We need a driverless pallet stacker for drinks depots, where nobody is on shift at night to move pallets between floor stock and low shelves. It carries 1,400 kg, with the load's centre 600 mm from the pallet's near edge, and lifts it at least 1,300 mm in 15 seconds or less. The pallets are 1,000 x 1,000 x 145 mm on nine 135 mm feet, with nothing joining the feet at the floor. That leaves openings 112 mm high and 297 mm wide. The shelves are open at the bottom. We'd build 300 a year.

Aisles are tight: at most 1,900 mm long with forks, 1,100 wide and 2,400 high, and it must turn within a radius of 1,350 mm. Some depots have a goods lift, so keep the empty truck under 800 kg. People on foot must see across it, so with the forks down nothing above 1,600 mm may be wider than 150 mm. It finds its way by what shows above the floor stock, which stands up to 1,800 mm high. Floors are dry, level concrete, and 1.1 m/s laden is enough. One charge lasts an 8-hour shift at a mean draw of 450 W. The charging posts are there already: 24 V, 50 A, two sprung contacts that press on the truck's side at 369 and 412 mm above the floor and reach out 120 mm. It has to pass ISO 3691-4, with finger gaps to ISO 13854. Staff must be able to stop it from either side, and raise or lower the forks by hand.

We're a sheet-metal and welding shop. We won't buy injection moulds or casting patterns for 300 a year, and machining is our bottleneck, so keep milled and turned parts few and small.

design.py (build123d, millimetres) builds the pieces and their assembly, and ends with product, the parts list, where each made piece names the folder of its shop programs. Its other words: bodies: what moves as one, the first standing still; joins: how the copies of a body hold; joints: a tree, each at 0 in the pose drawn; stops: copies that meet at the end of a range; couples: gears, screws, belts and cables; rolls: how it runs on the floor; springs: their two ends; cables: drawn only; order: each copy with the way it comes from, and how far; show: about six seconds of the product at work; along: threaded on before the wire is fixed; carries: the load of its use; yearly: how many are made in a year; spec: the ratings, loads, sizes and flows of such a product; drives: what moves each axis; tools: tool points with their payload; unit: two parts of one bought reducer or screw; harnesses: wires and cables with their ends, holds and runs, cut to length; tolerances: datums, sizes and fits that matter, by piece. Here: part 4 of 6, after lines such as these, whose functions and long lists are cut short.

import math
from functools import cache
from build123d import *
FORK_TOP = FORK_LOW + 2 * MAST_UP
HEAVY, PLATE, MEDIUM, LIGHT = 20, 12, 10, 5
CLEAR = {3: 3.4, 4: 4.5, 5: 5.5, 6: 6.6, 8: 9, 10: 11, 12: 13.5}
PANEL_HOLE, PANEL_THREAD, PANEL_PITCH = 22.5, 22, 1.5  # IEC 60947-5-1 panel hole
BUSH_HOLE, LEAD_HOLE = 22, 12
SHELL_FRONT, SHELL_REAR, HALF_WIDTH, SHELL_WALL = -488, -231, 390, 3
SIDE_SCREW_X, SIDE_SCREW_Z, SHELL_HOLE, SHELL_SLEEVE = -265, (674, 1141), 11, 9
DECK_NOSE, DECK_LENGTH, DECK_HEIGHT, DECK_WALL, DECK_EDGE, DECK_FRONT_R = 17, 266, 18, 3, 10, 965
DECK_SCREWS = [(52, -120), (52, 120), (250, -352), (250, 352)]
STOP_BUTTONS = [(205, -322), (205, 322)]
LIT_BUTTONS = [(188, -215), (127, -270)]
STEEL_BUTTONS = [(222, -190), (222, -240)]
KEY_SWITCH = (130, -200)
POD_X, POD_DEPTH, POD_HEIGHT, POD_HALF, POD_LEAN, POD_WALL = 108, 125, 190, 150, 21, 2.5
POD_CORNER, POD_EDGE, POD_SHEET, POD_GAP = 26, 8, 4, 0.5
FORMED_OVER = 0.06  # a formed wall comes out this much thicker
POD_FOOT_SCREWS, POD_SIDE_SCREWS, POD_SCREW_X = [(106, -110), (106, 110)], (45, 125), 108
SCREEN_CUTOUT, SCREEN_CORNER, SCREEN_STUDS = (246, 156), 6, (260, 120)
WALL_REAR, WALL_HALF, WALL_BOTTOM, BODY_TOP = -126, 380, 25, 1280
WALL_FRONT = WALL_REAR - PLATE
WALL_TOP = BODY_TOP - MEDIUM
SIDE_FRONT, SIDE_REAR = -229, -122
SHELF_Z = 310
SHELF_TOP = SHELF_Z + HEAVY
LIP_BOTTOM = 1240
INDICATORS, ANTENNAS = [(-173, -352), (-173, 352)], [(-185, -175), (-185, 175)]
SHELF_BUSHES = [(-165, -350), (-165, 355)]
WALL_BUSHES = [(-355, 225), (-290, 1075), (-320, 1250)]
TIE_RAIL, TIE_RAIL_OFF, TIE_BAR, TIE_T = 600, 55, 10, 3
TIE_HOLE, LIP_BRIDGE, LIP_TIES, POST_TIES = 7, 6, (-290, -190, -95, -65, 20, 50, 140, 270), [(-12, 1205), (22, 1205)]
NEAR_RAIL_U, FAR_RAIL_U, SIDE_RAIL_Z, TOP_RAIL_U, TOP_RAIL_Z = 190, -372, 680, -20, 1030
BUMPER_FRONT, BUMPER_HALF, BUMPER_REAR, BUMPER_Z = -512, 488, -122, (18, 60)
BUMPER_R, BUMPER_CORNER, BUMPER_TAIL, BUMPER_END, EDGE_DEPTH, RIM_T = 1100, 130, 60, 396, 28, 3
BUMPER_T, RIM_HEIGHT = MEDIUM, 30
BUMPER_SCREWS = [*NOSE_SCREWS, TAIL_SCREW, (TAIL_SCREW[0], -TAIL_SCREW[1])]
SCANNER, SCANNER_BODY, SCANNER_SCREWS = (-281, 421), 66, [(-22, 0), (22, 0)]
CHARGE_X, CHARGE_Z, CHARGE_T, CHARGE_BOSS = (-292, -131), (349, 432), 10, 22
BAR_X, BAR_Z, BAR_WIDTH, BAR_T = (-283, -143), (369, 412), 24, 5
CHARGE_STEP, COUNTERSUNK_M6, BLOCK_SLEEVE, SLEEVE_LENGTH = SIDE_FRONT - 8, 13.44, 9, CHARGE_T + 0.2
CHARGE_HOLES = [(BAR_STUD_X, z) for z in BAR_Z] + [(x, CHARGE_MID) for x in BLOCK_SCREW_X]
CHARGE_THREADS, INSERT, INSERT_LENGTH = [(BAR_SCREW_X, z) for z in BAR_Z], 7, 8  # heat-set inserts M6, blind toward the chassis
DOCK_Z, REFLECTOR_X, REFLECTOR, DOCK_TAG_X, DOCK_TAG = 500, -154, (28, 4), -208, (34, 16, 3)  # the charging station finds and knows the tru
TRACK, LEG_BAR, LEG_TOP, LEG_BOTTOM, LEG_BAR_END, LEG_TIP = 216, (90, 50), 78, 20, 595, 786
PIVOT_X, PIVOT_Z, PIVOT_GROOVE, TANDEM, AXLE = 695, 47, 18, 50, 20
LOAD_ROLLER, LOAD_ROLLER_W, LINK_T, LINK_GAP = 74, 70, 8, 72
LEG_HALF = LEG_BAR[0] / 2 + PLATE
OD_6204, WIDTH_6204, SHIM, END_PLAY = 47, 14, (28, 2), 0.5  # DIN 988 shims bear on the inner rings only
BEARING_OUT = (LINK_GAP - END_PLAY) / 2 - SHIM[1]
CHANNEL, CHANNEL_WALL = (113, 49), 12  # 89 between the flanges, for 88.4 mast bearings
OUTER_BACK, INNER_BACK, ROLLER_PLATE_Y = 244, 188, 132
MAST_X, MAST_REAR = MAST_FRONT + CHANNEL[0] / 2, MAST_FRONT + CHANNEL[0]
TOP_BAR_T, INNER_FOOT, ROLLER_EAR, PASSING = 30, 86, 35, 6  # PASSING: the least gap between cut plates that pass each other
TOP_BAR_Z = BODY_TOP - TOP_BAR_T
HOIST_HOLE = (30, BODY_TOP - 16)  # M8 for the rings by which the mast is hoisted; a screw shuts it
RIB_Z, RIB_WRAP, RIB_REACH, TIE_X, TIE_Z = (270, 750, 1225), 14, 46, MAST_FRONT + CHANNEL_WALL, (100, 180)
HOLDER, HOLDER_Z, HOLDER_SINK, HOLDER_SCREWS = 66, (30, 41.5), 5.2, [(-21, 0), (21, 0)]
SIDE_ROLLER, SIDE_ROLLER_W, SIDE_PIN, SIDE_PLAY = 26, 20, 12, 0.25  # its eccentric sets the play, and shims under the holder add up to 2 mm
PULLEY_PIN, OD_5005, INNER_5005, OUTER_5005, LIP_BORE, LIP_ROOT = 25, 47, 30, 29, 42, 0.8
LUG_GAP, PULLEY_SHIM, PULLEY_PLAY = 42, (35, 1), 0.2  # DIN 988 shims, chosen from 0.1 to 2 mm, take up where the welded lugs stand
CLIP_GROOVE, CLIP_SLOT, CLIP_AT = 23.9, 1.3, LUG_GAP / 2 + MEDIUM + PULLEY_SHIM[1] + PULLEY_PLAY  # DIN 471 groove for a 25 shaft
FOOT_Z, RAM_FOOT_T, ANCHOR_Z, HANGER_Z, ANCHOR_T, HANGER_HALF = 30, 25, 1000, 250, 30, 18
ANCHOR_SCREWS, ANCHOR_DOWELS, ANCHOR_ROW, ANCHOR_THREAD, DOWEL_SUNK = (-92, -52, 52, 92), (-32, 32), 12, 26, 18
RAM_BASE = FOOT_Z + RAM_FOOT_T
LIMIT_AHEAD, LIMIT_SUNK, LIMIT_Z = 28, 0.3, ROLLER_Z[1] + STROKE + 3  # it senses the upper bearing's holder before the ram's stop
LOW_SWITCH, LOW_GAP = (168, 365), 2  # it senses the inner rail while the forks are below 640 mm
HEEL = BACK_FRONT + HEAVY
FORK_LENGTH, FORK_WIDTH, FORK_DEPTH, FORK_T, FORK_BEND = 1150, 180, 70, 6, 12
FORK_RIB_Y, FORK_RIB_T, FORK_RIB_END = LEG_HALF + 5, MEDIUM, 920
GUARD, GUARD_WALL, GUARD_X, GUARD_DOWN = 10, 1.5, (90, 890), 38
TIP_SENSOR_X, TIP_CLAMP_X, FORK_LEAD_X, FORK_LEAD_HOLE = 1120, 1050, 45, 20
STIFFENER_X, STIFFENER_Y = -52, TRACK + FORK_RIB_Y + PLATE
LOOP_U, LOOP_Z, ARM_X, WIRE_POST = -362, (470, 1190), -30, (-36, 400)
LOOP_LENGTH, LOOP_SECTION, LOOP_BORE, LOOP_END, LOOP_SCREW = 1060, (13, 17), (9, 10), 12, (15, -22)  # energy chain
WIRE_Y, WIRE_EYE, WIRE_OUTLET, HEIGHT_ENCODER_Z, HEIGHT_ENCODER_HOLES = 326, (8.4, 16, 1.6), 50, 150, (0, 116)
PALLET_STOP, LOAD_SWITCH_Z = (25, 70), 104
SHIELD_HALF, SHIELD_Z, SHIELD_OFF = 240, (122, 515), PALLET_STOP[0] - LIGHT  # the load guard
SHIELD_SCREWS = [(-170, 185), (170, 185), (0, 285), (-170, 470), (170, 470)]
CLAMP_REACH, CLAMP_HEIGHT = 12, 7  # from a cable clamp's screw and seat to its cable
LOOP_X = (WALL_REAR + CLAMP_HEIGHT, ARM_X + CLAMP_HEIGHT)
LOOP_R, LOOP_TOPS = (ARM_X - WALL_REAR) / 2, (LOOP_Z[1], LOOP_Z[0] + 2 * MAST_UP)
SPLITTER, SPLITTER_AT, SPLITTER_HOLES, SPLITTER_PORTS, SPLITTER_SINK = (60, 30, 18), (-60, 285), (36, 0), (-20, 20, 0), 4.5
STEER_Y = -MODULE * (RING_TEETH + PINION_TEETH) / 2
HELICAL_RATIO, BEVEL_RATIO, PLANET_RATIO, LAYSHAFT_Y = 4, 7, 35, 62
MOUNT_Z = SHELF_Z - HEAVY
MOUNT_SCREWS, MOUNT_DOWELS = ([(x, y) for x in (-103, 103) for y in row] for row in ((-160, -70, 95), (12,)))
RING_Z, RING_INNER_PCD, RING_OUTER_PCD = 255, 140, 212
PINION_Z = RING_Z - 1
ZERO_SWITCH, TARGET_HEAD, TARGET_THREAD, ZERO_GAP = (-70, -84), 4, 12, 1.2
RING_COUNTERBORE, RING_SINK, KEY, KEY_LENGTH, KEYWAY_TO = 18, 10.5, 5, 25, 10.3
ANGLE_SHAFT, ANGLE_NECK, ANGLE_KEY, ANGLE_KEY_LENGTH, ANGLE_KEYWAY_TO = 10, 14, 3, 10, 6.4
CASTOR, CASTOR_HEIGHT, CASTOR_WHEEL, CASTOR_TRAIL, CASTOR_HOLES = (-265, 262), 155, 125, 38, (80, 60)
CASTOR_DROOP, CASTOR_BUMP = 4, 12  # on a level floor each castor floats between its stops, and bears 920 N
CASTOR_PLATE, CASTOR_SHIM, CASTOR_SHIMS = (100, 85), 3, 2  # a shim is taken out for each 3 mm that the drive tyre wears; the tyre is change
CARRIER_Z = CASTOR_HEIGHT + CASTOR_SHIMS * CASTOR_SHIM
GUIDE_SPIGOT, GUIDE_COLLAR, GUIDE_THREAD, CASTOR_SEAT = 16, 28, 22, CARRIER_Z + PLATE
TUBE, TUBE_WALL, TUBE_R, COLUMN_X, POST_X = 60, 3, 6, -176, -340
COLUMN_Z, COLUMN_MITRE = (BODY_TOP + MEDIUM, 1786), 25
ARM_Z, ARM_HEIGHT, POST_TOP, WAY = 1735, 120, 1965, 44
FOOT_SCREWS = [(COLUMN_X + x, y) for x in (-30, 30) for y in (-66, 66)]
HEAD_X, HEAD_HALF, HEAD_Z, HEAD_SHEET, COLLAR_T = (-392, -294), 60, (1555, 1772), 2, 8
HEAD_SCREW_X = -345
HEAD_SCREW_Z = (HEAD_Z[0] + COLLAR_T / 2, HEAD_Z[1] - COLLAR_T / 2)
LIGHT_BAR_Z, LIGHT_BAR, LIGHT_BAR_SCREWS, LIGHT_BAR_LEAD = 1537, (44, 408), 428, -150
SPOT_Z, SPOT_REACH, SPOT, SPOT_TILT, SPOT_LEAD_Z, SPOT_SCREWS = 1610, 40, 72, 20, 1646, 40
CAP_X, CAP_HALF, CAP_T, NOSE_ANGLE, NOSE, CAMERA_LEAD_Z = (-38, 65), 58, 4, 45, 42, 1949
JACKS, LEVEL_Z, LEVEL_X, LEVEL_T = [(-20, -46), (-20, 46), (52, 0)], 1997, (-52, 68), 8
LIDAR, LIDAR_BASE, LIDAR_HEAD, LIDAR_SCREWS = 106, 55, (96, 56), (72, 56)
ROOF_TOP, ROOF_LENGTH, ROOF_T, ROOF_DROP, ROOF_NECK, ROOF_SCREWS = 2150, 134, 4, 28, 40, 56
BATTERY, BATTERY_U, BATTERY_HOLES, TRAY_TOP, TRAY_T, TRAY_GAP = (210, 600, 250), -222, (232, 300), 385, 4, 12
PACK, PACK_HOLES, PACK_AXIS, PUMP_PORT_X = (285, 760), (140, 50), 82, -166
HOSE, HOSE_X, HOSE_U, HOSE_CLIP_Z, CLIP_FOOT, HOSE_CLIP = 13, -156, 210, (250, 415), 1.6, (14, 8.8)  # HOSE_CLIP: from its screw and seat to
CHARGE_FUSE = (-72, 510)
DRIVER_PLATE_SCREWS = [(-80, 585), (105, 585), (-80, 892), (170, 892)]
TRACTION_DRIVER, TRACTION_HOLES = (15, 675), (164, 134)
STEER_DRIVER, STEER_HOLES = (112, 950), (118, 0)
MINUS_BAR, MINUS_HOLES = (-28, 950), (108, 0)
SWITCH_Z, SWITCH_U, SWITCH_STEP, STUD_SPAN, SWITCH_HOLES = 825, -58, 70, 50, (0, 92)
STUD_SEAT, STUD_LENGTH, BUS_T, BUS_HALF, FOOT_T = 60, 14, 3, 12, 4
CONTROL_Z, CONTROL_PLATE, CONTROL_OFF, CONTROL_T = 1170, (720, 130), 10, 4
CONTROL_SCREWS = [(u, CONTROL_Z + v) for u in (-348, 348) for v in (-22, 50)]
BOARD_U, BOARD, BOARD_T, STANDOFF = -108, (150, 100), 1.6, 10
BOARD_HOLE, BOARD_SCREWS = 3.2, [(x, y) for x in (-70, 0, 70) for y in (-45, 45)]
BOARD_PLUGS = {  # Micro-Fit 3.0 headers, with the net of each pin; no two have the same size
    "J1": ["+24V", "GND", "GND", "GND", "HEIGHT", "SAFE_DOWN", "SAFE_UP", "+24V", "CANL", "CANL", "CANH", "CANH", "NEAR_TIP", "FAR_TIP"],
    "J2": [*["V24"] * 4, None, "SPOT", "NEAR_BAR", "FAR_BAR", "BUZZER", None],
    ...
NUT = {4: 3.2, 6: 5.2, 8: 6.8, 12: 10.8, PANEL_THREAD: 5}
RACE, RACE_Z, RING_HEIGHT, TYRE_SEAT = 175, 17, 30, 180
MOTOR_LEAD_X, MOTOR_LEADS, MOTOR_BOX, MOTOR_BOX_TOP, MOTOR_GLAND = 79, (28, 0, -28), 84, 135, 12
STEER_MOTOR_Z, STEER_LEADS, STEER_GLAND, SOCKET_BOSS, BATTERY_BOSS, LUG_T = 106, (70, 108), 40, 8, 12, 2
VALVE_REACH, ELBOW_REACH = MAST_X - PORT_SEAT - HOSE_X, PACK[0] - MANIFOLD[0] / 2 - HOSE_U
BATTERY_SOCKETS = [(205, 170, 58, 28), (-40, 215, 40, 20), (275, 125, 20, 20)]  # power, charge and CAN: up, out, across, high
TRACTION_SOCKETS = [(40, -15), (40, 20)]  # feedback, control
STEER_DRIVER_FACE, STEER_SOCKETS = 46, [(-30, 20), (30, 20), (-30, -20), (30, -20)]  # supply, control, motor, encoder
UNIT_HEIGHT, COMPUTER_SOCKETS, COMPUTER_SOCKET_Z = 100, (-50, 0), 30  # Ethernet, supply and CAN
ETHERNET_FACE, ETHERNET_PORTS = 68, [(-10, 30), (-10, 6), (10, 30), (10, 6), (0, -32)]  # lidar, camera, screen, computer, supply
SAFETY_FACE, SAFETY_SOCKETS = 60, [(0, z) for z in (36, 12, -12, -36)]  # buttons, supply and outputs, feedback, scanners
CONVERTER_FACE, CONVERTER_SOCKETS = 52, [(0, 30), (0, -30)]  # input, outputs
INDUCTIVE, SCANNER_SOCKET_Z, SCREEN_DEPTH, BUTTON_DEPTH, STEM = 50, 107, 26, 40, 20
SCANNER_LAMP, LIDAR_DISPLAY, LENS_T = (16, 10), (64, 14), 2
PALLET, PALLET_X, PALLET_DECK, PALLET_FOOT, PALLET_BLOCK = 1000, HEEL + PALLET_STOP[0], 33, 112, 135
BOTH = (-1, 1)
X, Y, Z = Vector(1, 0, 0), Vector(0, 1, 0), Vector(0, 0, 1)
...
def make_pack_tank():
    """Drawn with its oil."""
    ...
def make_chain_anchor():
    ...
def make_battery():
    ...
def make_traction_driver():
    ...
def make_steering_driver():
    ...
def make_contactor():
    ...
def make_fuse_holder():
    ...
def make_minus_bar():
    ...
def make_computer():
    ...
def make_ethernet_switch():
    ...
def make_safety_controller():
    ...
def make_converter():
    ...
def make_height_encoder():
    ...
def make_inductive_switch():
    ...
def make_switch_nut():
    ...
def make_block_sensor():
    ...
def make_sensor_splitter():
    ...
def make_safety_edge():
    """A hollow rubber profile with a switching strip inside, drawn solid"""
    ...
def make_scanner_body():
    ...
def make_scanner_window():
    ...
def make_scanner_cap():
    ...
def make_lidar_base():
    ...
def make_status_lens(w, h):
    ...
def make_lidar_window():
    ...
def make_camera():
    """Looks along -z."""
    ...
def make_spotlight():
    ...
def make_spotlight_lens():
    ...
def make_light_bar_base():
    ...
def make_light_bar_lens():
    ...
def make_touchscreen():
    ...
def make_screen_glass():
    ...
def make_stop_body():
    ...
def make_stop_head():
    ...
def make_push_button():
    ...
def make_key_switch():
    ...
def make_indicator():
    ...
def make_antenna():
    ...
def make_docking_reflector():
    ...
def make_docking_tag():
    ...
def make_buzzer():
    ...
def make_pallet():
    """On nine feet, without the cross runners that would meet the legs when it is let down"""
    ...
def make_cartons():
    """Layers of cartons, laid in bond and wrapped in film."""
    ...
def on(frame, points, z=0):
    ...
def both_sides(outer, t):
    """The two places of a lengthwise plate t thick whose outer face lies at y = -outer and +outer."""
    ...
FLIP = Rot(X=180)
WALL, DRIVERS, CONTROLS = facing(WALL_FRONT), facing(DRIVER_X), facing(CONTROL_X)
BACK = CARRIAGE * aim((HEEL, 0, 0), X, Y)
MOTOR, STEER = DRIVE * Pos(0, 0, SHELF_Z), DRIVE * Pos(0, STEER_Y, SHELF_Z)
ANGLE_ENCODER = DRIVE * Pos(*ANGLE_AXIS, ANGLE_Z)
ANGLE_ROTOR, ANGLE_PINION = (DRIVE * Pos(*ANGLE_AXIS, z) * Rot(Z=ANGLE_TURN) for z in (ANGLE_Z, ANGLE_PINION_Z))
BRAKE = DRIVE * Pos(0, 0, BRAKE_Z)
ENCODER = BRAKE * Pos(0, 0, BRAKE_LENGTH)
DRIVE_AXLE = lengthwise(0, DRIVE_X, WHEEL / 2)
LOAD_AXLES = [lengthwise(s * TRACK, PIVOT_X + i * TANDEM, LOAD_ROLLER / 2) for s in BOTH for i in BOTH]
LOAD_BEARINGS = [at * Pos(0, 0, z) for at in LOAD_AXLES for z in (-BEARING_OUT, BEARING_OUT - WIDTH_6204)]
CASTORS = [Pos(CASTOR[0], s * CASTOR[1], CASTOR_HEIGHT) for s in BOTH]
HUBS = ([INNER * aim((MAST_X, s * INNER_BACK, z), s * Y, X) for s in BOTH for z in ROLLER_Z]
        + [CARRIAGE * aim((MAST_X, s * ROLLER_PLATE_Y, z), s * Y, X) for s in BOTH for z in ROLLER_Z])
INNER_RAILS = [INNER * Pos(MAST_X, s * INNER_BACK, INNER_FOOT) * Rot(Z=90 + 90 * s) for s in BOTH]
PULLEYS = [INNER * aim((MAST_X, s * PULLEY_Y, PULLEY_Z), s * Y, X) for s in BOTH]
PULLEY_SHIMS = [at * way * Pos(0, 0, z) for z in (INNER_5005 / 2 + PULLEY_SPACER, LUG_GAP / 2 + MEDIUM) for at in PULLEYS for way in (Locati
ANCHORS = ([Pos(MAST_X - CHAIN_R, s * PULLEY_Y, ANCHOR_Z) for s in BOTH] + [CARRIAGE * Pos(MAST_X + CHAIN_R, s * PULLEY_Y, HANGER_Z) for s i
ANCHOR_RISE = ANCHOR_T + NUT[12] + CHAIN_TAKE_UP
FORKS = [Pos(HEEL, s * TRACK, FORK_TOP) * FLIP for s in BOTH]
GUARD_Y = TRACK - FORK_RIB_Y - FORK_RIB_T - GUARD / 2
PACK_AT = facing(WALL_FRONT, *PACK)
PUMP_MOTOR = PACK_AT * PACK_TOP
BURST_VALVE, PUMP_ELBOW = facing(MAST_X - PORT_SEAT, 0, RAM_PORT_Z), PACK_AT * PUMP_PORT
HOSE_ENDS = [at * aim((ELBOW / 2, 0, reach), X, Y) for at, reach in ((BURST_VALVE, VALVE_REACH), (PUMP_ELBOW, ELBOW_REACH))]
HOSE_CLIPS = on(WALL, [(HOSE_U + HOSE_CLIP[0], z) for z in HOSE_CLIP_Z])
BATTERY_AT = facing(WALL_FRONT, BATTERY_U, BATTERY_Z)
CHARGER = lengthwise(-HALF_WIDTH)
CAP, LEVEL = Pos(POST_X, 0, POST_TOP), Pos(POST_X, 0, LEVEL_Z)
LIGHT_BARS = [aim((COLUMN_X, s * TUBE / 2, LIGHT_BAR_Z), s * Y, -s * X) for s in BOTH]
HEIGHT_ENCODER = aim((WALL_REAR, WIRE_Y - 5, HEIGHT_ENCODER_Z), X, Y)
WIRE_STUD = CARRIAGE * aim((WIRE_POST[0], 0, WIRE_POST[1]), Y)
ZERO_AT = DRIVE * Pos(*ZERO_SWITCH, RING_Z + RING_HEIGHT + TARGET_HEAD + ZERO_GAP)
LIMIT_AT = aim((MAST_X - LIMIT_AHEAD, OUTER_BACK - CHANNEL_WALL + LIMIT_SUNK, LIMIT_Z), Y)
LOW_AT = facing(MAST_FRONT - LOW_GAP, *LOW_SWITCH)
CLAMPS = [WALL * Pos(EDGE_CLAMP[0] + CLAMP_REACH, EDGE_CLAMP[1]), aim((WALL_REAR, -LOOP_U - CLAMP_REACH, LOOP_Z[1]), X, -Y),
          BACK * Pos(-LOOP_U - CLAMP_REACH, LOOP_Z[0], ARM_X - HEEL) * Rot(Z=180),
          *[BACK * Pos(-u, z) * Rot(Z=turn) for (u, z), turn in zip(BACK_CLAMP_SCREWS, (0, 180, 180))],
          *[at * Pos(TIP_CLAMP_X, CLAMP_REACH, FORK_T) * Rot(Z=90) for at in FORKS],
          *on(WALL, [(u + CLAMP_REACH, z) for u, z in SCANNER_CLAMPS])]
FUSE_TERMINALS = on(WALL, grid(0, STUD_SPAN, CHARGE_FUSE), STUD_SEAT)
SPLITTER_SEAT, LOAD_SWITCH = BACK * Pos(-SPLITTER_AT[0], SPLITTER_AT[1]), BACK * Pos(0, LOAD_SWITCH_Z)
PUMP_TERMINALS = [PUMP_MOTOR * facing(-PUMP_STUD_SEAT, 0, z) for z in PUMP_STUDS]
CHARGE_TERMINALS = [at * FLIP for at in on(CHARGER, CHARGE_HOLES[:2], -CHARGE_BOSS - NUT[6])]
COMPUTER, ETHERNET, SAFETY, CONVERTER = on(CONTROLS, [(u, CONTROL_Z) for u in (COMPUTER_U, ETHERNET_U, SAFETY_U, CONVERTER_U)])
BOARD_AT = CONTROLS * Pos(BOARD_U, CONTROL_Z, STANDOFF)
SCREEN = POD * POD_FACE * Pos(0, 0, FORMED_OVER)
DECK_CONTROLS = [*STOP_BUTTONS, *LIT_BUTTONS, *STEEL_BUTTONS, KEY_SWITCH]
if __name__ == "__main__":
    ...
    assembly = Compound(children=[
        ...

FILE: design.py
        *[Pos(MAST_X, s * OUTER_BACK, LEG_TOP) * Rot(Z=90 + 90 * s) * make_outer_rail() for s in BOTH],  # Outer mast rail
        *[aim((0, s * OUTER_BACK, z - s * HEAVY / 2), s * Z, X) * make_mast_rib() for s in BOTH for z in RIB_Z],  # Mast rib
        Pos(0, 0, FOOT_Z) * make_ram_foot(),  # Ram foot-1
        *[Pos(x, y, SHELF_TOP) * make_cable_bush(BUSH_HOLE, HEAVY) for x, y in SHELF_BUSHES],  # Shelf bush
        *[aim((WALL_REAR, -u, z), X) * make_cable_bush(BUSH_HOLE, PLATE) for u, z in WALL_BUSHES],  # Cable bush

        Pos(0, 0, BUMPER_Z[1] - BUMPER_T) * make_bumper_plate(),  # Bumper plate-1
        Pos(0, 0, BUMPER_Z[1] - BUMPER_T - RIM_HEIGHT) * make_bumper_rim(),  # Bumper rim-1
        Pos(0, 0, BUMPER_Z[0]) * make_safety_edge(),  # Safety edge-1
        *[Pos(x, y, BUMPER_Z[1] - BUMPER_T) * FLIP * make_cap_screw(10, 20) for x, y in BUMPER_SCREWS],  # Bumper screw
        *[at * make_scanner_body() for at in SCANNERS],  # Safety scanner
        *[at * make_scanner_window() for at in SCANNERS],  # Scanner window
        *[at * make_scanner_cap() for at in SCANNERS],  # Scanner cap
        *[at * SCANNER_LAMP_AT * make_status_lens(*SCANNER_LAMP) for at in SCANNERS],  # Scanner lamp
        *[seat * FLIP * make_cap_screw(5, 18) for at in SCANNERS for seat in on(at, SCANNER_SCREWS, -BUMPER_T)],  # Scanner screw

        *[Pos(PIVOT_X, s * TRACK, PIVOT_Z) * at * make_bogie_link() for s in BOTH for at in both_sides(LINK_GAP / 2 + LINK_T, LINK_T)],  # Bogie link
        *[at * make_roller_axle() for at in LOAD_AXLES],  # Roller axle
        *[at * Pos(0, 15, s * (LINK_GAP + LINK_T) / 2) * Rot(X=-90) * make_spring_pin() for at in LOAD_AXLES for s in BOTH],  # Axle pin
        *[at * make_load_roller() for at in LOAD_AXLES],  # Load roller
        *[at * make_bearing_ring(AXLE, 28.6, WIDTH_6204) for at in LOAD_BEARINGS],  # Load bearing inner ring
        *[at * make_bearing_ring(OD_6204, 28.7, WIDTH_6204) for at in LOAD_BEARINGS],  # Load bearing outer ring
        *[at * way * Pos(0, 0, BEARING_OUT) * make_ring(AXLE + 0.1, *SHIM) for at in LOAD_AXLES for way in (FLIP, Location())],  # Bearing shim
        *[lengthwise(s * TRACK, PIVOT_X, PIVOT_Z) * make_bogie_pivot() for s in BOTH],  # Bogie pivot
        *[Pos(PIVOT_X, s * TRACK + i * (LEG_HALF - PLATE / 2), PIVOT_Z + PIVOT_GROOVE / 2 + 20) * make_set_screw(6, 20) for s in BOTH for i in BOTH],  # Pivot set screw

        *[at * Pos(0, 0, CARRIER_Z - CASTOR_HEIGHT) * make_castor_carrier() for at in CASTORS],  # Castor carrier
        *[at * Pos(0, 0, k * CASTOR_SHIM) * make_castor_shim() for at in CASTORS for k in range(CASTOR_SHIMS)],  # Castor shim
        *[at * make_castor_plate() for at in CASTORS],  # Castor plate
        *[at * make_castor_fork() for at in CASTORS],  # Castor fork
        *[at * CASTOR_AXLE * make_castor_wheel() for at in CASTORS],  # Castor wheel
        *[seat * FLIP * make_cap_screw(8, 20) for at in CASTORS for seat in on(at, grid(*CASTOR_HOLES), -3)],  # Castor screw
        *[Pos(x, y, CASTOR_SEAT) * make_guide_pin() for x, y in GUIDES],  # Guide pin
        *[Pos(x, y, SHELF_Z) * make_guide_sleeve() for x, y in GUIDES],  # Guide sleeve
        *[Pos(x, y, CASTOR_SEAT) * make_castor_spring() for x, y in GUIDES],  # Castor spring
        *[Pos(x, y, SHELF_TOP + CASTOR_DROOP) * make_ring(10.5, 30, 2.5) for x, y in GUIDES],  # Guide washer
        *[Pos(x, y, SHELF_TOP + CASTOR_DROOP + 2.5) * make_cap_screw(10, 16) for x, y in GUIDES],  # Guide screw

        DRIVE * Pos(0, 0, MOUNT_Z) * make_drive_plate(),  # Drive plate-1
        *[at * make_cap_screw(12, 35) for at in on(DRIVE, MOUNT_SCREWS, SHELF_TOP)],  # Drive plate screw
        *[at * make_dowel() for at in on(DRIVE, MOUNT_DOWELS, MOUNT_Z)],  # Drive plate dowel
        DRIVE * Pos(0, 0, RING_Z) * make_slewing_inner_ring(),  # Slewing bearing inner ring-1
        DRIVE * Pos(0, 0, RING_Z) * make_slewing_gear_ring(),  # Slewing bearing gear ring-1
        *[at * make_cap_screw(10, 25) for at in on(DRIVE, RING_SCREWS, SHELF_Z - RING_SINK)],  # Slewing ring screw
        *[at * make_cap_screw(10, 35) for at in on(DRIVE, GEARBOX_SCREWS, RING_Z + RING_HEIGHT - RING_SINK)],  # Gearbox screw
        DRIVE * make_gearbox_case(),  # Traction gearbox-1
        DRIVE * make_gearbox_input(),  # Gearbox input-1
        DRIVE * Pos(0, LAYSHAFT_Y) * make_gearbox_layshaft(),  # Gearbox layshaft-1
        DRIVE_AXLE * make_gearbox_output(),  # Gearbox output-1
        DRIVE_AXLE * make_drive_wheel_hub(),  # Drive wheel hub-1
        DRIVE_AXLE * make_drive_tyre(),  # Drive tyre-1
        *[at * make_cap_screw(10, 25) for at in on(DRIVE_AXLE, WHEEL_SCREWS, 16)],  # Wheel screw
        MOTOR * make_traction_motor(),  # Traction motor stator-1
        MOTOR * make_traction_rotor(),  # Traction motor rotor-1
        MOTOR * MOTOR_KEY * make_key(6, 32),  # Motor key-1
        MOTOR * BRAKE_KEY * make_key(6, 14),  # Brake key-1
        *[at * make_cap_screw(8, 25) for at in on(MOTOR, MOTOR_SCREWS, 12)],  # Motor screw
        BRAKE * make_brake_body(),  # Brake body-1
        BRAKE * make_brake_disc(),  # Brake disc-1
        *[at * make_cap_screw(6, 60) for at in on(ENCODER, BRAKE_SCREWS)],  # Brake screw
        ENCODER * make_traction_encoder(),  # Traction encoder-1
        *[at * make_cap_screw(4, 10) for at in on(ENCODER, ENCODER_SCREWS, 2)],  # Encoder screw
        STEER * make_steering_gearbox(),  # Steering gearbox-1
        STEER * Pos(0, 0, STEER_MOTOR_Z) * make_steering_motor(),  # Steering motor-1
        STEER * Pos(0, 0, STEER_MOTOR_Z) * make_steering_rotor(),  # Steering rotor-1
        STEER * make_steering_shaft(),  # Steering shaft-1
        *[at * make_cap_screw(6, 20) for at in on(MOTOR, STEER_SCREWS, 10)],  # Steering screw
        STEER * PINION_KEY * make_key(KEY, KEY_LENGTH),  # Pinion key-1
        DRIVE * Pos(0, STEER_Y, PINION_Z) * make_steering_pinion(),  # Steering pinion-1
        DRIVE * Pos(0, STEER_Y, PINION_Z) * FLIP * make_ring(5.3, 20, 1.2),  # Pinion washer-1
        DRIVE * Pos(0, STEER_Y, PINION_Z - 1.2) * FLIP * make_cap_screw(5, 12),  # Pinion screw-1
        DRIVE * Pos(*ZERO_SWITCH, RING_Z + RING_HEIGHT) * make_zero_target(),  # Steering zero target-1
        ZERO_AT * make_inductive_switch(),  # Steering zero switch-1
        ANGLE_ENCODER * make_steering_encoder(),  # Steering encoder-1
        ANGLE_ROTOR * make_encoder_shaft(),  # Steering encoder shaft-1
        *[at * FLIP * make_cap_screw(4, 12) for at in on(DRIVE, ANGLE_SCREWS, MOUNT_Z)],  # Steering encoder screw

        ANGLE_ROTOR * ANGLE_KEY_AT * make_key(ANGLE_KEY, ANGLE_KEY_LENGTH),  # Encoder key-1
        ANGLE_PINION * make_encoder_pinion(),  # Encoder pinion-1
        ANGLE_PINION * FLIP * make_ring(4.3, 14, 1),  # Encoder pinion washer-1
        ANGLE_PINION * Pos(0, 0, -1) * FLIP * make_cap_screw(4, 10),  # Encoder pinion screw-1

        *[at * make_inner_rail() for at in INNER_RAILS],  # Inner mast rail
        *[at * lengthwise(0, HOIST_HOLE[0], HOIST_HOLE[1] - INNER_FOOT) * make_cap_screw(8, 12) for at in INNER_RAILS],  # Hoist hole screw
        INNER * Pos(MAST_X, 0, TOP_BAR_Z) * make_top_bar(),  # Mast top bar-1
        INNER * facing(TIE_X) * make_mast_tie(),  # Mast tie-1
        *[at * Pos(0, 0, z) * Rot(Z=90 + 90 * s) * make_pulley_lug() for at, s in zip(PULLEYS, BOTH) for z in (-LUG_GAP / 2 - MEDIUM, LUG_GAP / 2)],  # Pulley lug
        *[at * make_pulley_pin() for at in PULLEYS],  # Pulley pin
        *[at * way * Pos(0, 0, INNER_5005 / 2) * make_pulley_spacer() for at in PULLEYS for way in (Location(), FLIP)],  # Pulley spacer
        *[at * make_ring(PULLEY_PIN + 0.1, *PULLEY_SHIM) for at in PULLEY_SHIMS],  # Pulley shim
        *[at * make_chain_pulley() for at in PULLEYS],  # Chain pulley
        *[at * Pos(0, 0, -INNER_5005 / 2) * make_bearing_ring(PULLEY_PIN, 34, INNER_5005) for at in PULLEYS],  # Pulley bearing inner ring
        *[at * Pos(0, 0, -OUTER_5005 / 2) * make_bearing_ring(OD_5005, 34.1, OUTER_5005) for at in PULLEYS],  # Pulley bearing outer ring
        *[at * way * Pos(0, 0, CLIP_AT + 0.05) * make_circlip() for at in PULLEYS for way in (Location(), FLIP)],  # Circlip
        *[at * make_roller_hub() for at in HUBS],  # Roller hub
        *[at * make_mast_roller() for at in HUBS],  # Mast roller
        *[at * make_side_roller_holder() for at in HUBS],  # Side roller holder
        *[at * SIDE_AXLE * Pos(0, 0, -SIDE_ROLLER_W / 2) * make_bearing_ring(SIDE_ROLLER, SIDE_PIN + 0.1, SIDE_ROLLER_W) for at in HUBS],  # Side roller
        *[seat * make_cap_screw(5, 16) for at in HUBS for seat in on(at, HOLDER_SCREWS, HOLDER_Z[1] - HOLDER_SINK)],  # Holder screw
        LIMIT_AT * make_inductive_switch(),  # Lift limit switch-1
        LOW_AT * make_inductive_switch(),  # Mast low switch-1
        *[at * make_switch_nut() for at in (MOTOR * Pos(*ZERO_SWITCH), LIMIT_AT * Pos(0, 0, CHANNEL_WALL - LIMIT_SUNK), WALL * Pos(*LOW_SWITCH))],  # Switch lock nut

        Pos(MAST_X, 0, RAM_BASE) * make_ram_barrel(),  # Lift cylinder barrel-1
        INNER * Pos(MAST_X, 0, 0) * make_ram_rod(),  # Lift cylinder ram-1
        INNER * Pos(MAST_X, 0, BODY_TOP) * make_cap_screw(12, 50),  # Ram screw-1
        Pos(MAST_X, 0, FOOT_Z) * FLIP * make_cap_screw(12, 40),  # Barrel screw-1
        Pos(0, 0, ANCHOR_Z) * make_anchor_plate(),  # Anchor plate-1
        *[facing(WALL_FRONT, u, ANCHOR_Z + ANCHOR_ROW) * make_cap_screw(12, 35) for u in ANCHOR_SCREWS],  # Anchor plate screw
        *[facing(WALL_REAR + DOWEL_SUNK, u, ANCHOR_Z + ANCHOR_ROW) * make_dowel() for u in ANCHOR_DOWELS],  # Anchor plate dowel
        *[at * Pos(0, 0, ANCHOR_RISE) * make_chain_anchor() for at in ANCHORS],  # Chain anchor
        *[at * Pos(0, 0, ANCHOR_T) * Rot(Z=90) * make_nut(12) for at in ANCHORS],  # Anchor lock nut
        *[at * Rot(Z=90) * FLIP * make_nut(12) for at in ANCHORS],  # Anchor nut
        BURST_VALVE * make_elbow(VALVE_REACH),  # Burst valve-1
        PUMP_ELBOW * make_elbow(ELBOW_REACH),  # Pump elbow-1
        *[at * make_hose_end() for at in HOSE_ENDS],  # Hose end
        *[at * make_hose_clip() for at in HOSE_CLIPS],  # Hose clip
        *[at * Pos(0, 0, CLIP_FOOT) * make_cap_screw(5, 10) for at in HOSE_CLIPS],  # Hose clip screw
        PACK_AT * make_pack_manifold(),  # Pump manifold-1
        PUMP_MOTOR * make_pack_motor(),  # Pump motor-1
        *[at * make_cap_screw(6, 20) for at in on(PUMP_MOTOR, PUMP_MOTOR_SCREWS, 8)],  # Pump motor screw
        PUMP_MOTOR * make_pack_tank(),  # Oil tank-1
        *[PUMP_MOTOR * at * make_cap_screw(6, 14) for at in TANK_SCREWS],  # Tank screw
        *[at * make_cap_screw(8, 16) for at in on(PACK_AT, grid(*PACK_HOLES), 6)],  # Pump screw

        CARRIAGE * facing(HEEL) * make_carriage_plate(),  # Carriage plate-1
        *[CARRIAGE * at * make_roller_plate() for at in both_sides(ROLLER_PLATE_Y, HEAVY)],  # Roller plate
        *[CARRIAGE * at * make_heel_stiffener() for at in both_sides(STIFFENER_Y, PLATE)],  # Heel stiffener
        CARRIAGE * facing(ARM_X, 0, LOOP_Z[0]) * make_cable_arm(),  # Cable arm-1
        *[at * make_chain_hanger() for at in ANCHORS[2:]],  # Chain hanger
        *[at * make_fork() for at in FORKS],  # Fork
        *[at * make_fork_nose() for at in FORKS],  # Fork nose
        *[Pos(HEEL, s * TRACK, FORK_TOP) * at * make_fork_rib() for s in BOTH for at in both_sides(FORK_RIB_Y + FORK_RIB_T, FORK_RIB_T)],  # Fork rib
        *[lengthwise(s * TRACK + PLATE / 2, HEEL, FORK_TOP) * make_pallet_stop() for s in BOTH],  # Pallet stop
        *[aim((HEEL + GUARD_X[0], s * GUARD_Y, FORK_TOP - GUARD_DOWN), X) * make_guard_tube() for s in BOTH],  # Guard tube
        *[at * Pos(TIP_SENSOR_X, 0, FORK_T) * make_block_sensor() for at in FORKS],  # Fork tip sensor
        *[seat * make_cap_screw(4, 14) for at in FORKS for seat in on(at, grid(0, 22, (TIP_SENSOR_X, 0)), FORK_T + 10)],  # Tip sensor screw
        LOAD_SWITCH * Rot(Z=90) * make_block_sensor(),  # Load switch-1
        *[at * make_cap_screw(4, 20) for at in on(LOAD_SWITCH, grid(22, 0), 10)],  # Load switch screw
        SPLITTER_SEAT * make_sensor_splitter(),  # Sensor splitter-1
        *[at * make_cap_screw(4, 20) for at in on(SPLITTER_SEAT, grid(*SPLITTER_HOLES), SPLITTER[2] - SPLITTER_SINK)],  # Splitter screw
        *[at * make_cable_clamp(5.4) for at in CLAMPS[:8]],  # Cable clamp
        *[at * make_cable_clamp(6.5) for at in CLAMPS[8:]],  # Scanner cable clamp
        *[at * Pos(0, 0, 3) * make_cap_screw(5, 8) for at in CLAMPS],  # Clamp screw
        *[at * make_ring(6.4, 12, SHIELD_OFF) for at in on(BACK, SHIELD_SCREWS)],  # Load guard spacer
        BACK * Pos(0, 0, SHIELD_OFF) * make_load_guard(),  # Load guard-1
        *[at * make_countersunk_m6(35) for at in on(BACK, SHIELD_SCREWS, PALLET_STOP[0])],  # Load guard screw
        Pos(0, -LOOP_U) * make_energy_chain(),  # Energy chain-1
        *[aim((x - CLAMP_HEIGHT + 3, -LOOP_U - LOOP_SCREW[0], top + LOOP_SCREW[1]), X) * make_cap_screw(5, 12) for x, top in zip(LOOP_X, LOOP_TOPS)],  # End bracket screw
        HEIGHT_ENCODER * make_height_encoder(),  # Fork height encoder-1
        *[at * make_cap_screw(6, 16) for at in on(HEIGHT_ENCODER, grid(*HEIGHT_ENCODER_HOLES), FOOT_T)],  # Height encoder screw
        WIRE_STUD * Pos(0, 0, STIFFENER_Y - PLATE + 60) * make_threaded_rod(8, 60),  # Draw-wire stud-1
        *[WIRE_STUD * Pos(0, 0, y) * make_nut(8) for y in (STIFFENER_Y, WIRE_Y - NUT[8], WIRE_Y + WIRE_EYE[2])],  # Draw-wire nut
        WIRE_STUD * Pos(0, 0, WIRE_Y) * make_ring(*WIRE_EYE),  # Draw-wire eye-1

        Pos(0, 0, BODY_TOP) * make_post_foot(),  # Post foot-1
        *[Pos(x, y, COLUMN_Z[0]) * make_cap_screw(8, 20) for x, y in FOOT_SCREWS],  # Post screw
        Pos(COLUMN_X, 0, COLUMN_Z[0]) * make_column(),  # Column-1
        Pos(COLUMN_X, 0, COLUMN_Z[1]) * Rot(Y=COLUMN_MITRE) * make_column_cap(),  # Column cap-1
        facing(COLUMN_X - TUBE / 2, 0, ARM_Z) * make_arm(),  # Post arm-1
        facing(POST_X + TUBE / 2 + LIGHT) * make_head_back(),  # Head back-1
        Pos(POST_X, 0, HEAD_Z[0] + COLLAR_T) * make_lidar_post(),  # Upper post-1
        Pos(POST_X, 0, HEAD_Z[0]) * make_head_floor(),  # Head floor-1
        Pos(POST_X, 0, HEAD_Z[1] - COLLAR_T) * make_head_lid(),  # Head lid-1
        aim((HEAD_X[0], 0, 0), X, Y) * make_head_cover(),  # Head cover-1
        *[aim((HEAD_X[0] + HEAD_SHEET, s * SPOT_SCREWS / 2, SPOT_Z), X) * make_clinch_nut() for s in BOTH],  # Clinch nut
        *[aim((HEAD_SCREW_X, s * HEAD_HALF, z), s * Y) * make_button_screw(4, 8) for s in BOTH for z in HEAD_SCREW_Z],  # Head cover screw
        *[facing(x, 0, z) * make_cable_bush(LEAD_HOLE, TUBE_WALL) for x, z in ((HEAD_X[0], SPOT_LEAD_Z), (POST_X - TUBE / 2, CAMERA_LEAD_Z))],  # Lead bush
        Pos(POST_X, 0, HEAD_Z[0]) * FLIP * make_buzzer(),  # Buzzer-1
        facing(HEAD_X[0], 0, SPOT_Z) * make_spot_bracket(),  # Spotlight bracket-1
        *[at * make_button_screw(4, 8) for at in on(facing(HEAD_X[0], 0, SPOT_Z), grid(SPOT_SCREWS, 0), HEAD_SHEET)],  # Spot bracket screw
        SPOT_AT * make_spotlight(),  # Spotlight-1
        SPOT_AT * make_spotlight_lens(),  # Spotlight lens-1
        *[aim((HEAD_X[0] - SPOT_REACH, s * (SPOT / 2 + 2 * HEAD_SHEET), SPOT_Z), s * Y) * make_cap_screw(5, 12) for s in BOTH],  # Spotlight screw
        *[at * make_light_bar_base() for at in LIGHT_BARS],  # Light bar
        *[at * make_light_bar_lens() for at in LIGHT_BARS],  # Light bar lens
        *[seat * make_button_screw(3, 8) for at in LIGHT_BARS for seat in on(at, grid(0, LIGHT_BAR_SCREWS), FOOT_T)],  # Light bar screw
        CAP * make_post_cap(),  # Post cap-1
        CAP * CAMERA_SEAT * make_camera(),  # Depth camera-1
        *[at * make_cap_screw(4, 10) for at in on(CAP * CAMERA_SEAT, CAMERA_SCREWS, CAP_T)],  # Camera screw
        LEVEL * make_levelling_plate(),  # Levelling plate-1
        *[at * make_threaded_rod(6, 50) for at in on(LEVEL, JACKS, LEVEL_T - 0.5)],  # Jack stud
        *[at * make_nut(6) for at in on(CAP, JACKS, CAP_T)],  # Jack nut
        *[at * FLIP * make_nut(6) for at in on(CAP, JACKS)],  # Jack lock nut
        LEVEL * Pos(0, 0, LEVEL_T) * make_lidar_base(),  # Navigation lidar-1
        LEVEL * Pos(0, 0, LEVEL_T + LIDAR_BASE) * make_lidar_window(),  # Lidar window-1
        LEVEL * Pos(0, 0, LEVEL_T) * LIDAR_DISPLAY_AT * make_status_lens(*LIDAR_DISPLAY),  # Lidar display-1
        *[at * FLIP * make_cap_screw(5, 16) for at in on(LEVEL, grid(*LIDAR_SCREWS))],  # Lidar screw
        Pos(POST_X + LEVEL_X[1], 0, ROOF_TOP) * FLIP * make_lidar_roof(),  # Roof-1
        *[aim((POST_X + LEVEL_X[1] + ROOF_T, s * ROOF_SCREWS / 2, LEVEL_Z + LEVEL_T / 2), X) * make_cap_screw(4, 14) for s in BOTH],  # Roof screw

        BATTERY_AT * make_battery(),  # Battery-1
        *[at * make_cap_screw(8, 16) for at in on(BATTERY_AT, grid(*BATTERY_HOLES), FOOT_T)],  # Battery screw
        CHARGER * make_charging_block(),  # Charging block-1
        *[at * make_ring(CLEAR[6], BLOCK_SLEEVE + 0.06, SLEEVE_LENGTH) for at in on(CHARGER, CHARGE_HOLES[2:])],  # Block sleeve
        *[at * make_ring(CLEAR[6], BLOCK_SLEEVE + 0.06, CHARGE_BOSS + CHARGE_T) for at in on(CHARGER, CHARGE_HOLES[:2], -CHARGE_BOSS)],  # Contact sleeve
        *[at * make_insert() for at in on(CHARGER, CHARGE_THREADS, CHARGE_T)],  # Charging insert
        *[at * make_button_screw(6, 20) for at in on(CHARGER, CHARGE_HOLES[2:], SLEEVE_LENGTH)],  # Charging block screw
        *[CHARGER * Pos(0, z, CHARGE_T) * make_charging_bar() for z in BAR_Z],  # Charging bar
        *[at * make_countersunk_m6(55) for at in on(CHARGER, CHARGE_HOLES[:2], CHARGE_T + BAR_T)],  # Charging stud
        *[at * make_countersunk_m6(12) for at in on(CHARGER, CHARGE_THREADS, CHARGE_T + BAR_T)],  # Charging bar screw
        *[at * FLIP * make_nut(6) for at in on(CHARGER, CHARGE_HOLES[:2], -CHARGE_BOSS)],  # Charging nut
        CHARGER * Pos(REFLECTOR_X, DOCK_Z) * make_docking_reflector(),  # Docking reflector-1
        CHARGER * Pos(DOCK_TAG_X, DOCK_Z) * make_docking_tag(),  # Docking tag-1
        WALL * Pos(*CHARGE_FUSE) * make_fuse_holder(),  # Charge fuse-1
        *[at * make_cap_screw(5, 12) for at in on(WALL, grid(*SWITCH_HOLES, CHARGE_FUSE), FOOT_T)],  # Charge fuse screw
        *[at * Pos(0, 0, LUG_T) * make_nut(8) for at in FUSE_TERMINALS],  # Charge fuse nut
        WALL * make_driver_plate(),  # Driver plate-1
        *[at * make_cap_screw(6, 20) for at in on(DRIVERS, DRIVER_PLATE_SCREWS)],  # Driver plate screw
        DRIVERS * Pos(*TRACTION_DRIVER) * make_traction_driver(),  # Traction driver-1
        DRIVERS * Pos(*STEER_DRIVER) * make_steering_driver(),  # Steering driver-1
        DRIVERS * Pos(*MINUS_BAR) * make_minus_bar(),  # Minus bar-1
        DRIVERS * Pos(*SWITCHES[0]) * make_fuse_holder(),  # Main fuse-1
        DRIVERS * Pos(*SWITCHES[1]) * make_contactor(),  # Main contactor-1
        DRIVERS * Pos(*SWITCHES[2]) * make_contactor(),  # Pump contactor-1
        DRIVERS * Pos(*SWITCHES[3]) * make_fuse_holder(),  # Steering fuse-1
        *[at * make_cap_screw(5, 10) for at in on(DRIVERS, POWER_SCREWS, FOOT_T)],  # Power unit screw
        DRIVERS * Pos(0, 0, STUD_SEAT) * make_fuse_bar(),  # Fuse bar-1
        DRIVERS * Pos(0, 0, STUD_SEAT) * make_distribution_bar(),  # Distribution bar-1
        *[at * make_nut(8) for at in on(DRIVERS, FUSE_BAR + DISTRIBUTION_BAR, STUD_SEAT + BUS_T)],  # Bus bar nut
        *[at * make_nut(8) for at in on(DRIVERS, LUG_STUDS, STUD_SEAT + LUG_T)],  # Terminal nut
        *[at * Pos(0, 0, LUG_T) * make_nut(8) for at in PUMP_TERMINALS],  # Pump terminal nut
        *[at * Pos(0, 0, LUG_T) * make_nut(6) for at in CHARGE_TERMINALS],  # Charging terminal nut
        *[at * make_ring(6.4, 12, CONTROL_OFF) for at in on(WALL, CONTROL_SCREWS)],  # Control plate spacer
        facing(WALL_FRONT - CONTROL_OFF) * make_control_plate(),  # Control plate-1
        *[at * make_cap_screw(6, 25) for at in on(CONTROLS, CONTROL_SCREWS)],  # Control plate screw
        COMPUTER * make_computer(),  # Navigation computer-1
        ETHERNET * make_ethernet_switch(),  # Ethernet switch-1
        SAFETY * make_safety_controller(),  # Safety controller-1
        CONVERTER * make_converter(),  # DC converter-1
        *[at * make_cap_screw(4, 8) for at in on(CONTROLS, UNIT_SCREWS, FOOT_T)],  # Control unit screw
        *[at * make_standoff() for at in on(BOARD_AT, BOARD_SCREWS, -STANDOFF)],  # Board standoff
        BOARD_AT * make_io_board(),  # IO board-1
        *[at * make_cap_screw(3, 6) for at in on(BOARD_AT, BOARD_SCREWS, BOARD_T)],  # Board screw

        Location() * make_shell(),  # Shell-1
        *[at * FLIP * make_ring(6.4, SHELL_SLEEVE, SHELL_WALL) for at in SHELL_SCREWS],  # Shell sleeve
        *[at * make_ring(6.4, 18, 1.6) for at in SHELL_SCREWS],  # Shell washer
        *[at * Pos(0, 0, 1.6) * make_button_screw(6, 12) for at in SHELL_SCREWS],  # Shell screw
        *[at * make_recessed_grip() for at in GRIPS],  # Recessed grip
        DECK * make_deck(),  # Deck-1
        *[at * make_button_screw(5, 10) for at in on(DECK_TOP, DECK_SCREWS)],  # Deck screw
        *[at * make_stop_body() for at in on(DECK_TOP, STOP_BUTTONS)],  # Emergency stop body
        *[at * make_stop_head() for at in on(DECK_TOP, STOP_BUTTONS)],  # Emergency stop head
        *[at * make_push_button() for at in on(DECK_TOP, LIT_BUTTONS)],  # Lit button
        *[at * make_push_button() for at in on(DECK_TOP, STEEL_BUTTONS)],  # Steel button
        DECK_TOP * Pos(*KEY_SWITCH) * make_key_switch(),  # Key switch-1
        *[at * FLIP * make_nut(PANEL_THREAD) for at in on(DECK_TOP, DECK_CONTROLS, -DECK_WALL - FORMED_OVER)],  # Deck panel nut
        *[Pos(x, y, BODY_TOP) * make_indicator() for x, y in INDICATORS],  # Indicator lamp
        *[Pos(x, y, BODY_TOP) * make_antenna() for x, y in ANTENNAS],  # Antenna
        *[Pos(x, y, WALL_TOP) * FLIP * make_nut(PANEL_THREAD) for x, y in INDICATORS + ANTENNAS],  # Top panel nut
        POD * facing(POD_DEPTH) * make_pod_back(),  # Pod back-1
        *[at * make_button_screw(5, 14) for at in on(POD, POD_FOOT_SCREWS, POD_SHEET)],  # Pod foot screw
        POD * make_screen_pod(),  # Screen pod-1
        *[POD * at * make_ring(4.3, 9, 1) for at in POD_SCREWS],  # Pod washer
        *[POD * at * Pos(0, 0, 1) * make_button_screw(4, 8) for at in POD_SCREWS],  # Pod screw
        SCREEN * make_touchscreen(),  # Touchscreen-1
        SCREEN * make_screen_glass(),  # Screen glass-1
        *[at * FLIP * make_nut(4) for at in on(POD * POD_FACE, grid(*SCREEN_STUDS), -POD_WALL)],  # Screen nut

        Pos(PALLET_X + PALLET / 2, 0, FORK_TOP) * make_pallet(),  # Pallet-1
        Pos(PALLET_X + PALLET / 2, 0, FORK_TOP + PALLET_DECK) * make_cartons(),  # Cartons-1
    ])


# ---------------------------------------------------------------- wiring
# Points of the wiring are (x, u, z).

U = -Y
POST_ON, DECK_ON = {"after": "Post screw-1"}, {"after": "Deck screw-1"}
FAR_BUSH, NEAR_BUSH = [[(x, -y, z) for z in (SHELF_Z - 10, SHELF_TOP + 10)] for x, y in reversed(SHELF_BUSHES)]
HEIGHT_BUSH, FORK_BUSH, LIMIT_BUSH = [[(x, u, z) for x in (WALL_FRONT - 4, WALL_REAR + 4)] for u, z in WALL_BUSHES]
RAIL_X = WALL_FRONT - TIE_RAIL_OFF + TIE_BAR / 2


def spot(x, u, z):
    return Vector(x, -u, z)


def plug(copy, by, place, **more):
    """A plug or lead that leaves along the z of its place."""
    return {"on": copy, "by": by, "at": place.position, "out": Plane(place).z_dir, "row": Plane(place).x_dir, **more}


def lug(copy, place, out, d=8):
    """A ring terminal on the stud that stands on place."""
    return {"on": copy, "by": f"ring M{d}", "at": place.position, "out": out, "row": Plane(place).z_dir}


def stud(copy, at, out):
    return lug(copy, DRIVERS * Pos(*at, STUD_SEAT), out)


def header(ref, **more):
    return {"board": "IO board-1", "ref": ref, **more}


def pin(ref, net, k=0):
    """The number of a header's k-th pin on a net."""
    return [n for n, name in enumerate(BOARD_PLUGS[ref], 1) if name == net][k]


def breakout(x, u, z, along):
    return {"at": spot(x, u, z), "along": along}


def top_tie(u, d, side=1):
    """A bundle of diameter d on top of the upper rail, or under it."""
    return {"tie": "Tie rail-3", **breakout(RAIL_X, u, TOP_RAIL_Z + side * (TIE_T + d) / 2, U)}

def near_tie(z, d, side=0):
    """A bundle in front of the near rail, or on one of its sides."""
    return {"tie": "Tie rail-1", **breakout(RAIL_X - (side == 0) * (TIE_BAR + d) / 2, NEAR_RAIL_U + side * (TIE_T + d) / 2, z, Z)}


def inner_tie(z, d):
    """A bundle between the near rail and the bulkhead."""
    return {"tie": "Tie rail-1", **breakout(RAIL_X + (TIE_BAR + d) / 2, NEAR_RAIL_U, z, Z)}


def far_tie(z, d):
    return {"tie": "Tie rail-2", **breakout(RAIL_X, FAR_RAIL_U + (TIE_T + d) / 2, z, Z)}


def lip_tie(k, d, behind=False):
    """A bundle under the top lip, or behind it."""
    x, z = (LIGHT + d / 2, LIP_BRIDGE / 2) if behind else (LIGHT / 2, -d / 2)
    return {"tie": "Top lip-1", **breakout(SIDE_FRONT + x, LIP_TIES[k], LIP_BOTTOM + z, U)}


def post_tie(k, d):
    """Under the post; it is closed once the post stands."""
    return {"tie": "Control plate-1", **breakout(CONTROL_X - d / 2, *POST_TIES[k], Z), **POST_ON}


def clamp(k):
    """Clamps 9 and 10 are those of the scanners' cables."""
    at = CLAMPS[k - 1] * Pos(-CLAMP_REACH, 0, CLAMP_HEIGHT)
    return {"by": f"Cable clamp-{k}" if k < 9 else f"Scanner cable clamp-{k - 8}", "at": at.position, "along": X if k in (7, 8) else Z}


def run(*via, **more):
    via = [spot(*step) if isinstance(step, tuple) else step for step in via]
    return {"via": via, **more} if more else via


def cable(kind, d, start, end, *cores):
    """cores: net, pin, pin, colour and amps."""
    listed = {"cores": [[net, str(a), str(b), colour, amps] for net, a, b, colour, amps in cores]} if cores else {"amps": 0.3}
    return {"kind": kind, "d": d, "from": start, "to": end, **listed}


def sensor_cable(ref, end, signal, plus=0, minus=0):
    """From a header to a three-wire sensor, pinned to IEC 60947-5-2."""
    return cable("3x0.34 sensor cable", 5, ref, end, ("V24", pin(ref, "V24", plus), 1, "brown", 0.03),
                 ("GND", pin(ref, "GND", minus), 3, "blue", 0.03), (signal, pin(ref, signal), 4, "black", 0.01))


def can_link(start, pins, end, far_pins):
    """pins: those of CANH, CANL and the bus's ground."""
    cores = zip(("CANH", "CANL", "GND"), pins, far_pins, ("yellow", "green", "black"))
    return cable("3x0.34 screened twisted pair CAN cable", 5.2, start, end, *[(*core, 0.05) for core in cores])


def board_can(k):
    return pin("J1", "CANH", k), pin("J1", "CANL", k), pin("J1", "GND", k + 1)


def single_run(name, start, end, way, after, holds):
    return {"name": name, "after": after, "ends": {"a": start, "b": end}, "holds": holds, "runs": [run("a", *way, "b")]}


def lead(name, net, size, amps, start, end, *way, after="Charging block screw-1", **holds):
    """A harness of one wire."""
    return {**single_run(name, start, end, way, after, holds), "wires": [[net, "a.1", "b.1", size, amps]]}


def patch(name, kind, d, start, end, *way, after="Control plate screw-1", **holds):
    """A ready-made cable."""
    return {**single_run(name, start, end, way, after, holds), "cables": [cable(kind, d, "a", "b")]}


POWER_PORT, CHARGE_PORT, BMS_PORT = [BATTERY_AT * aim((BATTERY[0] / 2 + BATTERY_BOSS, up, out), X, Y) for up, out, *_ in BATTERY_SOCKETS]
TRACTION_PORTS = on(DRIVERS * Pos(*TRACTION_DRIVER), TRACTION_SOCKETS, STUD_SEAT)
STEER_PORTS = on(DRIVERS * Pos(*STEER_DRIVER), STEER_SOCKETS, STEER_DRIVER_FACE)
COIL_PORTS = on(DRIVERS, SWITCHES[1:3], STUD_SEAT)
SAFETY_PORTS, CONVERTER_PORTS = on(SAFETY, SAFETY_SOCKETS, SAFETY_FACE), on(CONVERTER, CONVERTER_SOCKETS, CONVERTER_FACE)
SWITCH_PORTS = on(ETHERNET, ETHERNET_PORTS, ETHERNET_FACE)
COMPUTER_PORTS = [COMPUTER * lengthwise(-UNIT_HEIGHT / 2 - 2, x, COMPUTER_SOCKET_Z) for x in COMPUTER_SOCKETS]
STEER_GLANDS = [STEER * aim((STEER_GLAND, 0, STEER_MOTOR_Z + z), X) for z in STEER_LEADS]
DECK_PORTS = [at * FLIP for at in on(DECK_TOP, DECK_CONTROLS, -BUTTON_DEPTH)]
LAMP_PORTS, ANTENNA_PORTS = ([Pos(x, y, BODY_TOP - STEM) * FLIP for x, y in row] for row in (INDICATORS, ANTENNAS))
EDGE_LEAD = aim((BUMPER_REAR - EDGE_DEPTH + 7, BUMPER_END, sum(BUMPER_Z) / 2), -Y)
ANY_PORT = {"keyed": "any port will do"}
THREADED = {"fitted_in_place": True}  # the lead is threaded first, and then gets its housing

power_leads = [
    {"name": "Battery lead", "after": "Charging block screw-1",
     "ends": {"battery": plug("Battery-1", "SB175", POWER_PORT, after="Battery screw-1"),
              "fuse": stud("Main fuse-1", LOWER_STUDS[0], -Z), "bar": stud("Minus bar-1", RETURN_STUDS[3], -Z)},
     "holds": {"y": breakout(POWER_PORT.position.X, -10, POWER_PORT.position.Z, U)},
     "runs": [run("battery", 40, "y"), run("y", 310, (-305, 41, 840), (-295, 0, 770), (-255, -52, 748), "fuse"), run("y", 158, (-272, 30, 890), (-228, 12, 900), "bar")],
     "wires": [["B+", "battery.1", "fuse.1", "35 mm2 silicone red", 85], ["B-", "battery.2", "bar.1", "35 mm2 silicone black", 85]]},
    lead("Traction return", "B-", "35 mm2 silicone black", 70, stud("Traction driver-1", DRIVER_STUDS[4], -U), stud("Minus bar-1", RETURN_STUDS[0], -Z),
         250, (-205, -76, 738), (-208, -88, 800), (-210, -84, 880)),
    *[lead(f"Traction phase {phase}", phase, f"25 mm2 silicone {colour}", 68, stud("Traction driver-1", at, -Z),
           plug("Traction motor stator-1", "lead", MOTOR * Pos(MOTOR_LEAD_X, y, MOTOR_BOX_TOP + MOTOR_GLAND)), 160)
      for phase, colour, at, y in zip("UVW", ("yellow", "green", "blue"), DRIVER_STUDS, MOTOR_LEADS)],
    # the pump's 45 A stands for 125 A during an eighth of the time
    lead("Pump feed", "PUMP+", "35 mm2 silicone red", 45, stud("Pump contactor-1", UPPER_STUDS[2], Z), lug("Pump motor-1", PUMP_TERMINALS[0], -U),
         265, (-245, 90, 893), (-288, 150, 882)),
    lead("Pump return", "B-", "35 mm2 silicone black", 45, stud("Minus bar-1", RETURN_STUDS[1], Z), lug("Pump motor-1", PUMP_TERMINALS[1], -U),
         123, "t", 295, (-235, 140, 1005), (-285, 200, 950), t=top_tie(45, 10.2, -1)),
    {"name": "Steering supply", "after": "Charging block screw-1",
     "ends": {"driver": plug("Steering driver-1", "XT60", STEER_PORTS[0]), "fuse": stud("Steering fuse-1", UPPER_STUDS[3], Z), "bar": stud("Minus bar-1", RETURN_STUDS[2], Z)},
     "holds": {"y": breakout(-232, 82, 970, X)},
     "runs": [run("driver", 27, "y"), run("y", 165, (-255, 112, 950), (-225, 150, 895), "fuse"), run("y", 145, (-248, 50, 985), (-222, 0, 990), "bar")],
     "wires": [["STEER+", "driver.1", "fuse.1", "AWG12 silicone red", 20], ["B-", "driver.2", "bar.1", "AWG12 silicone black", 20]]},
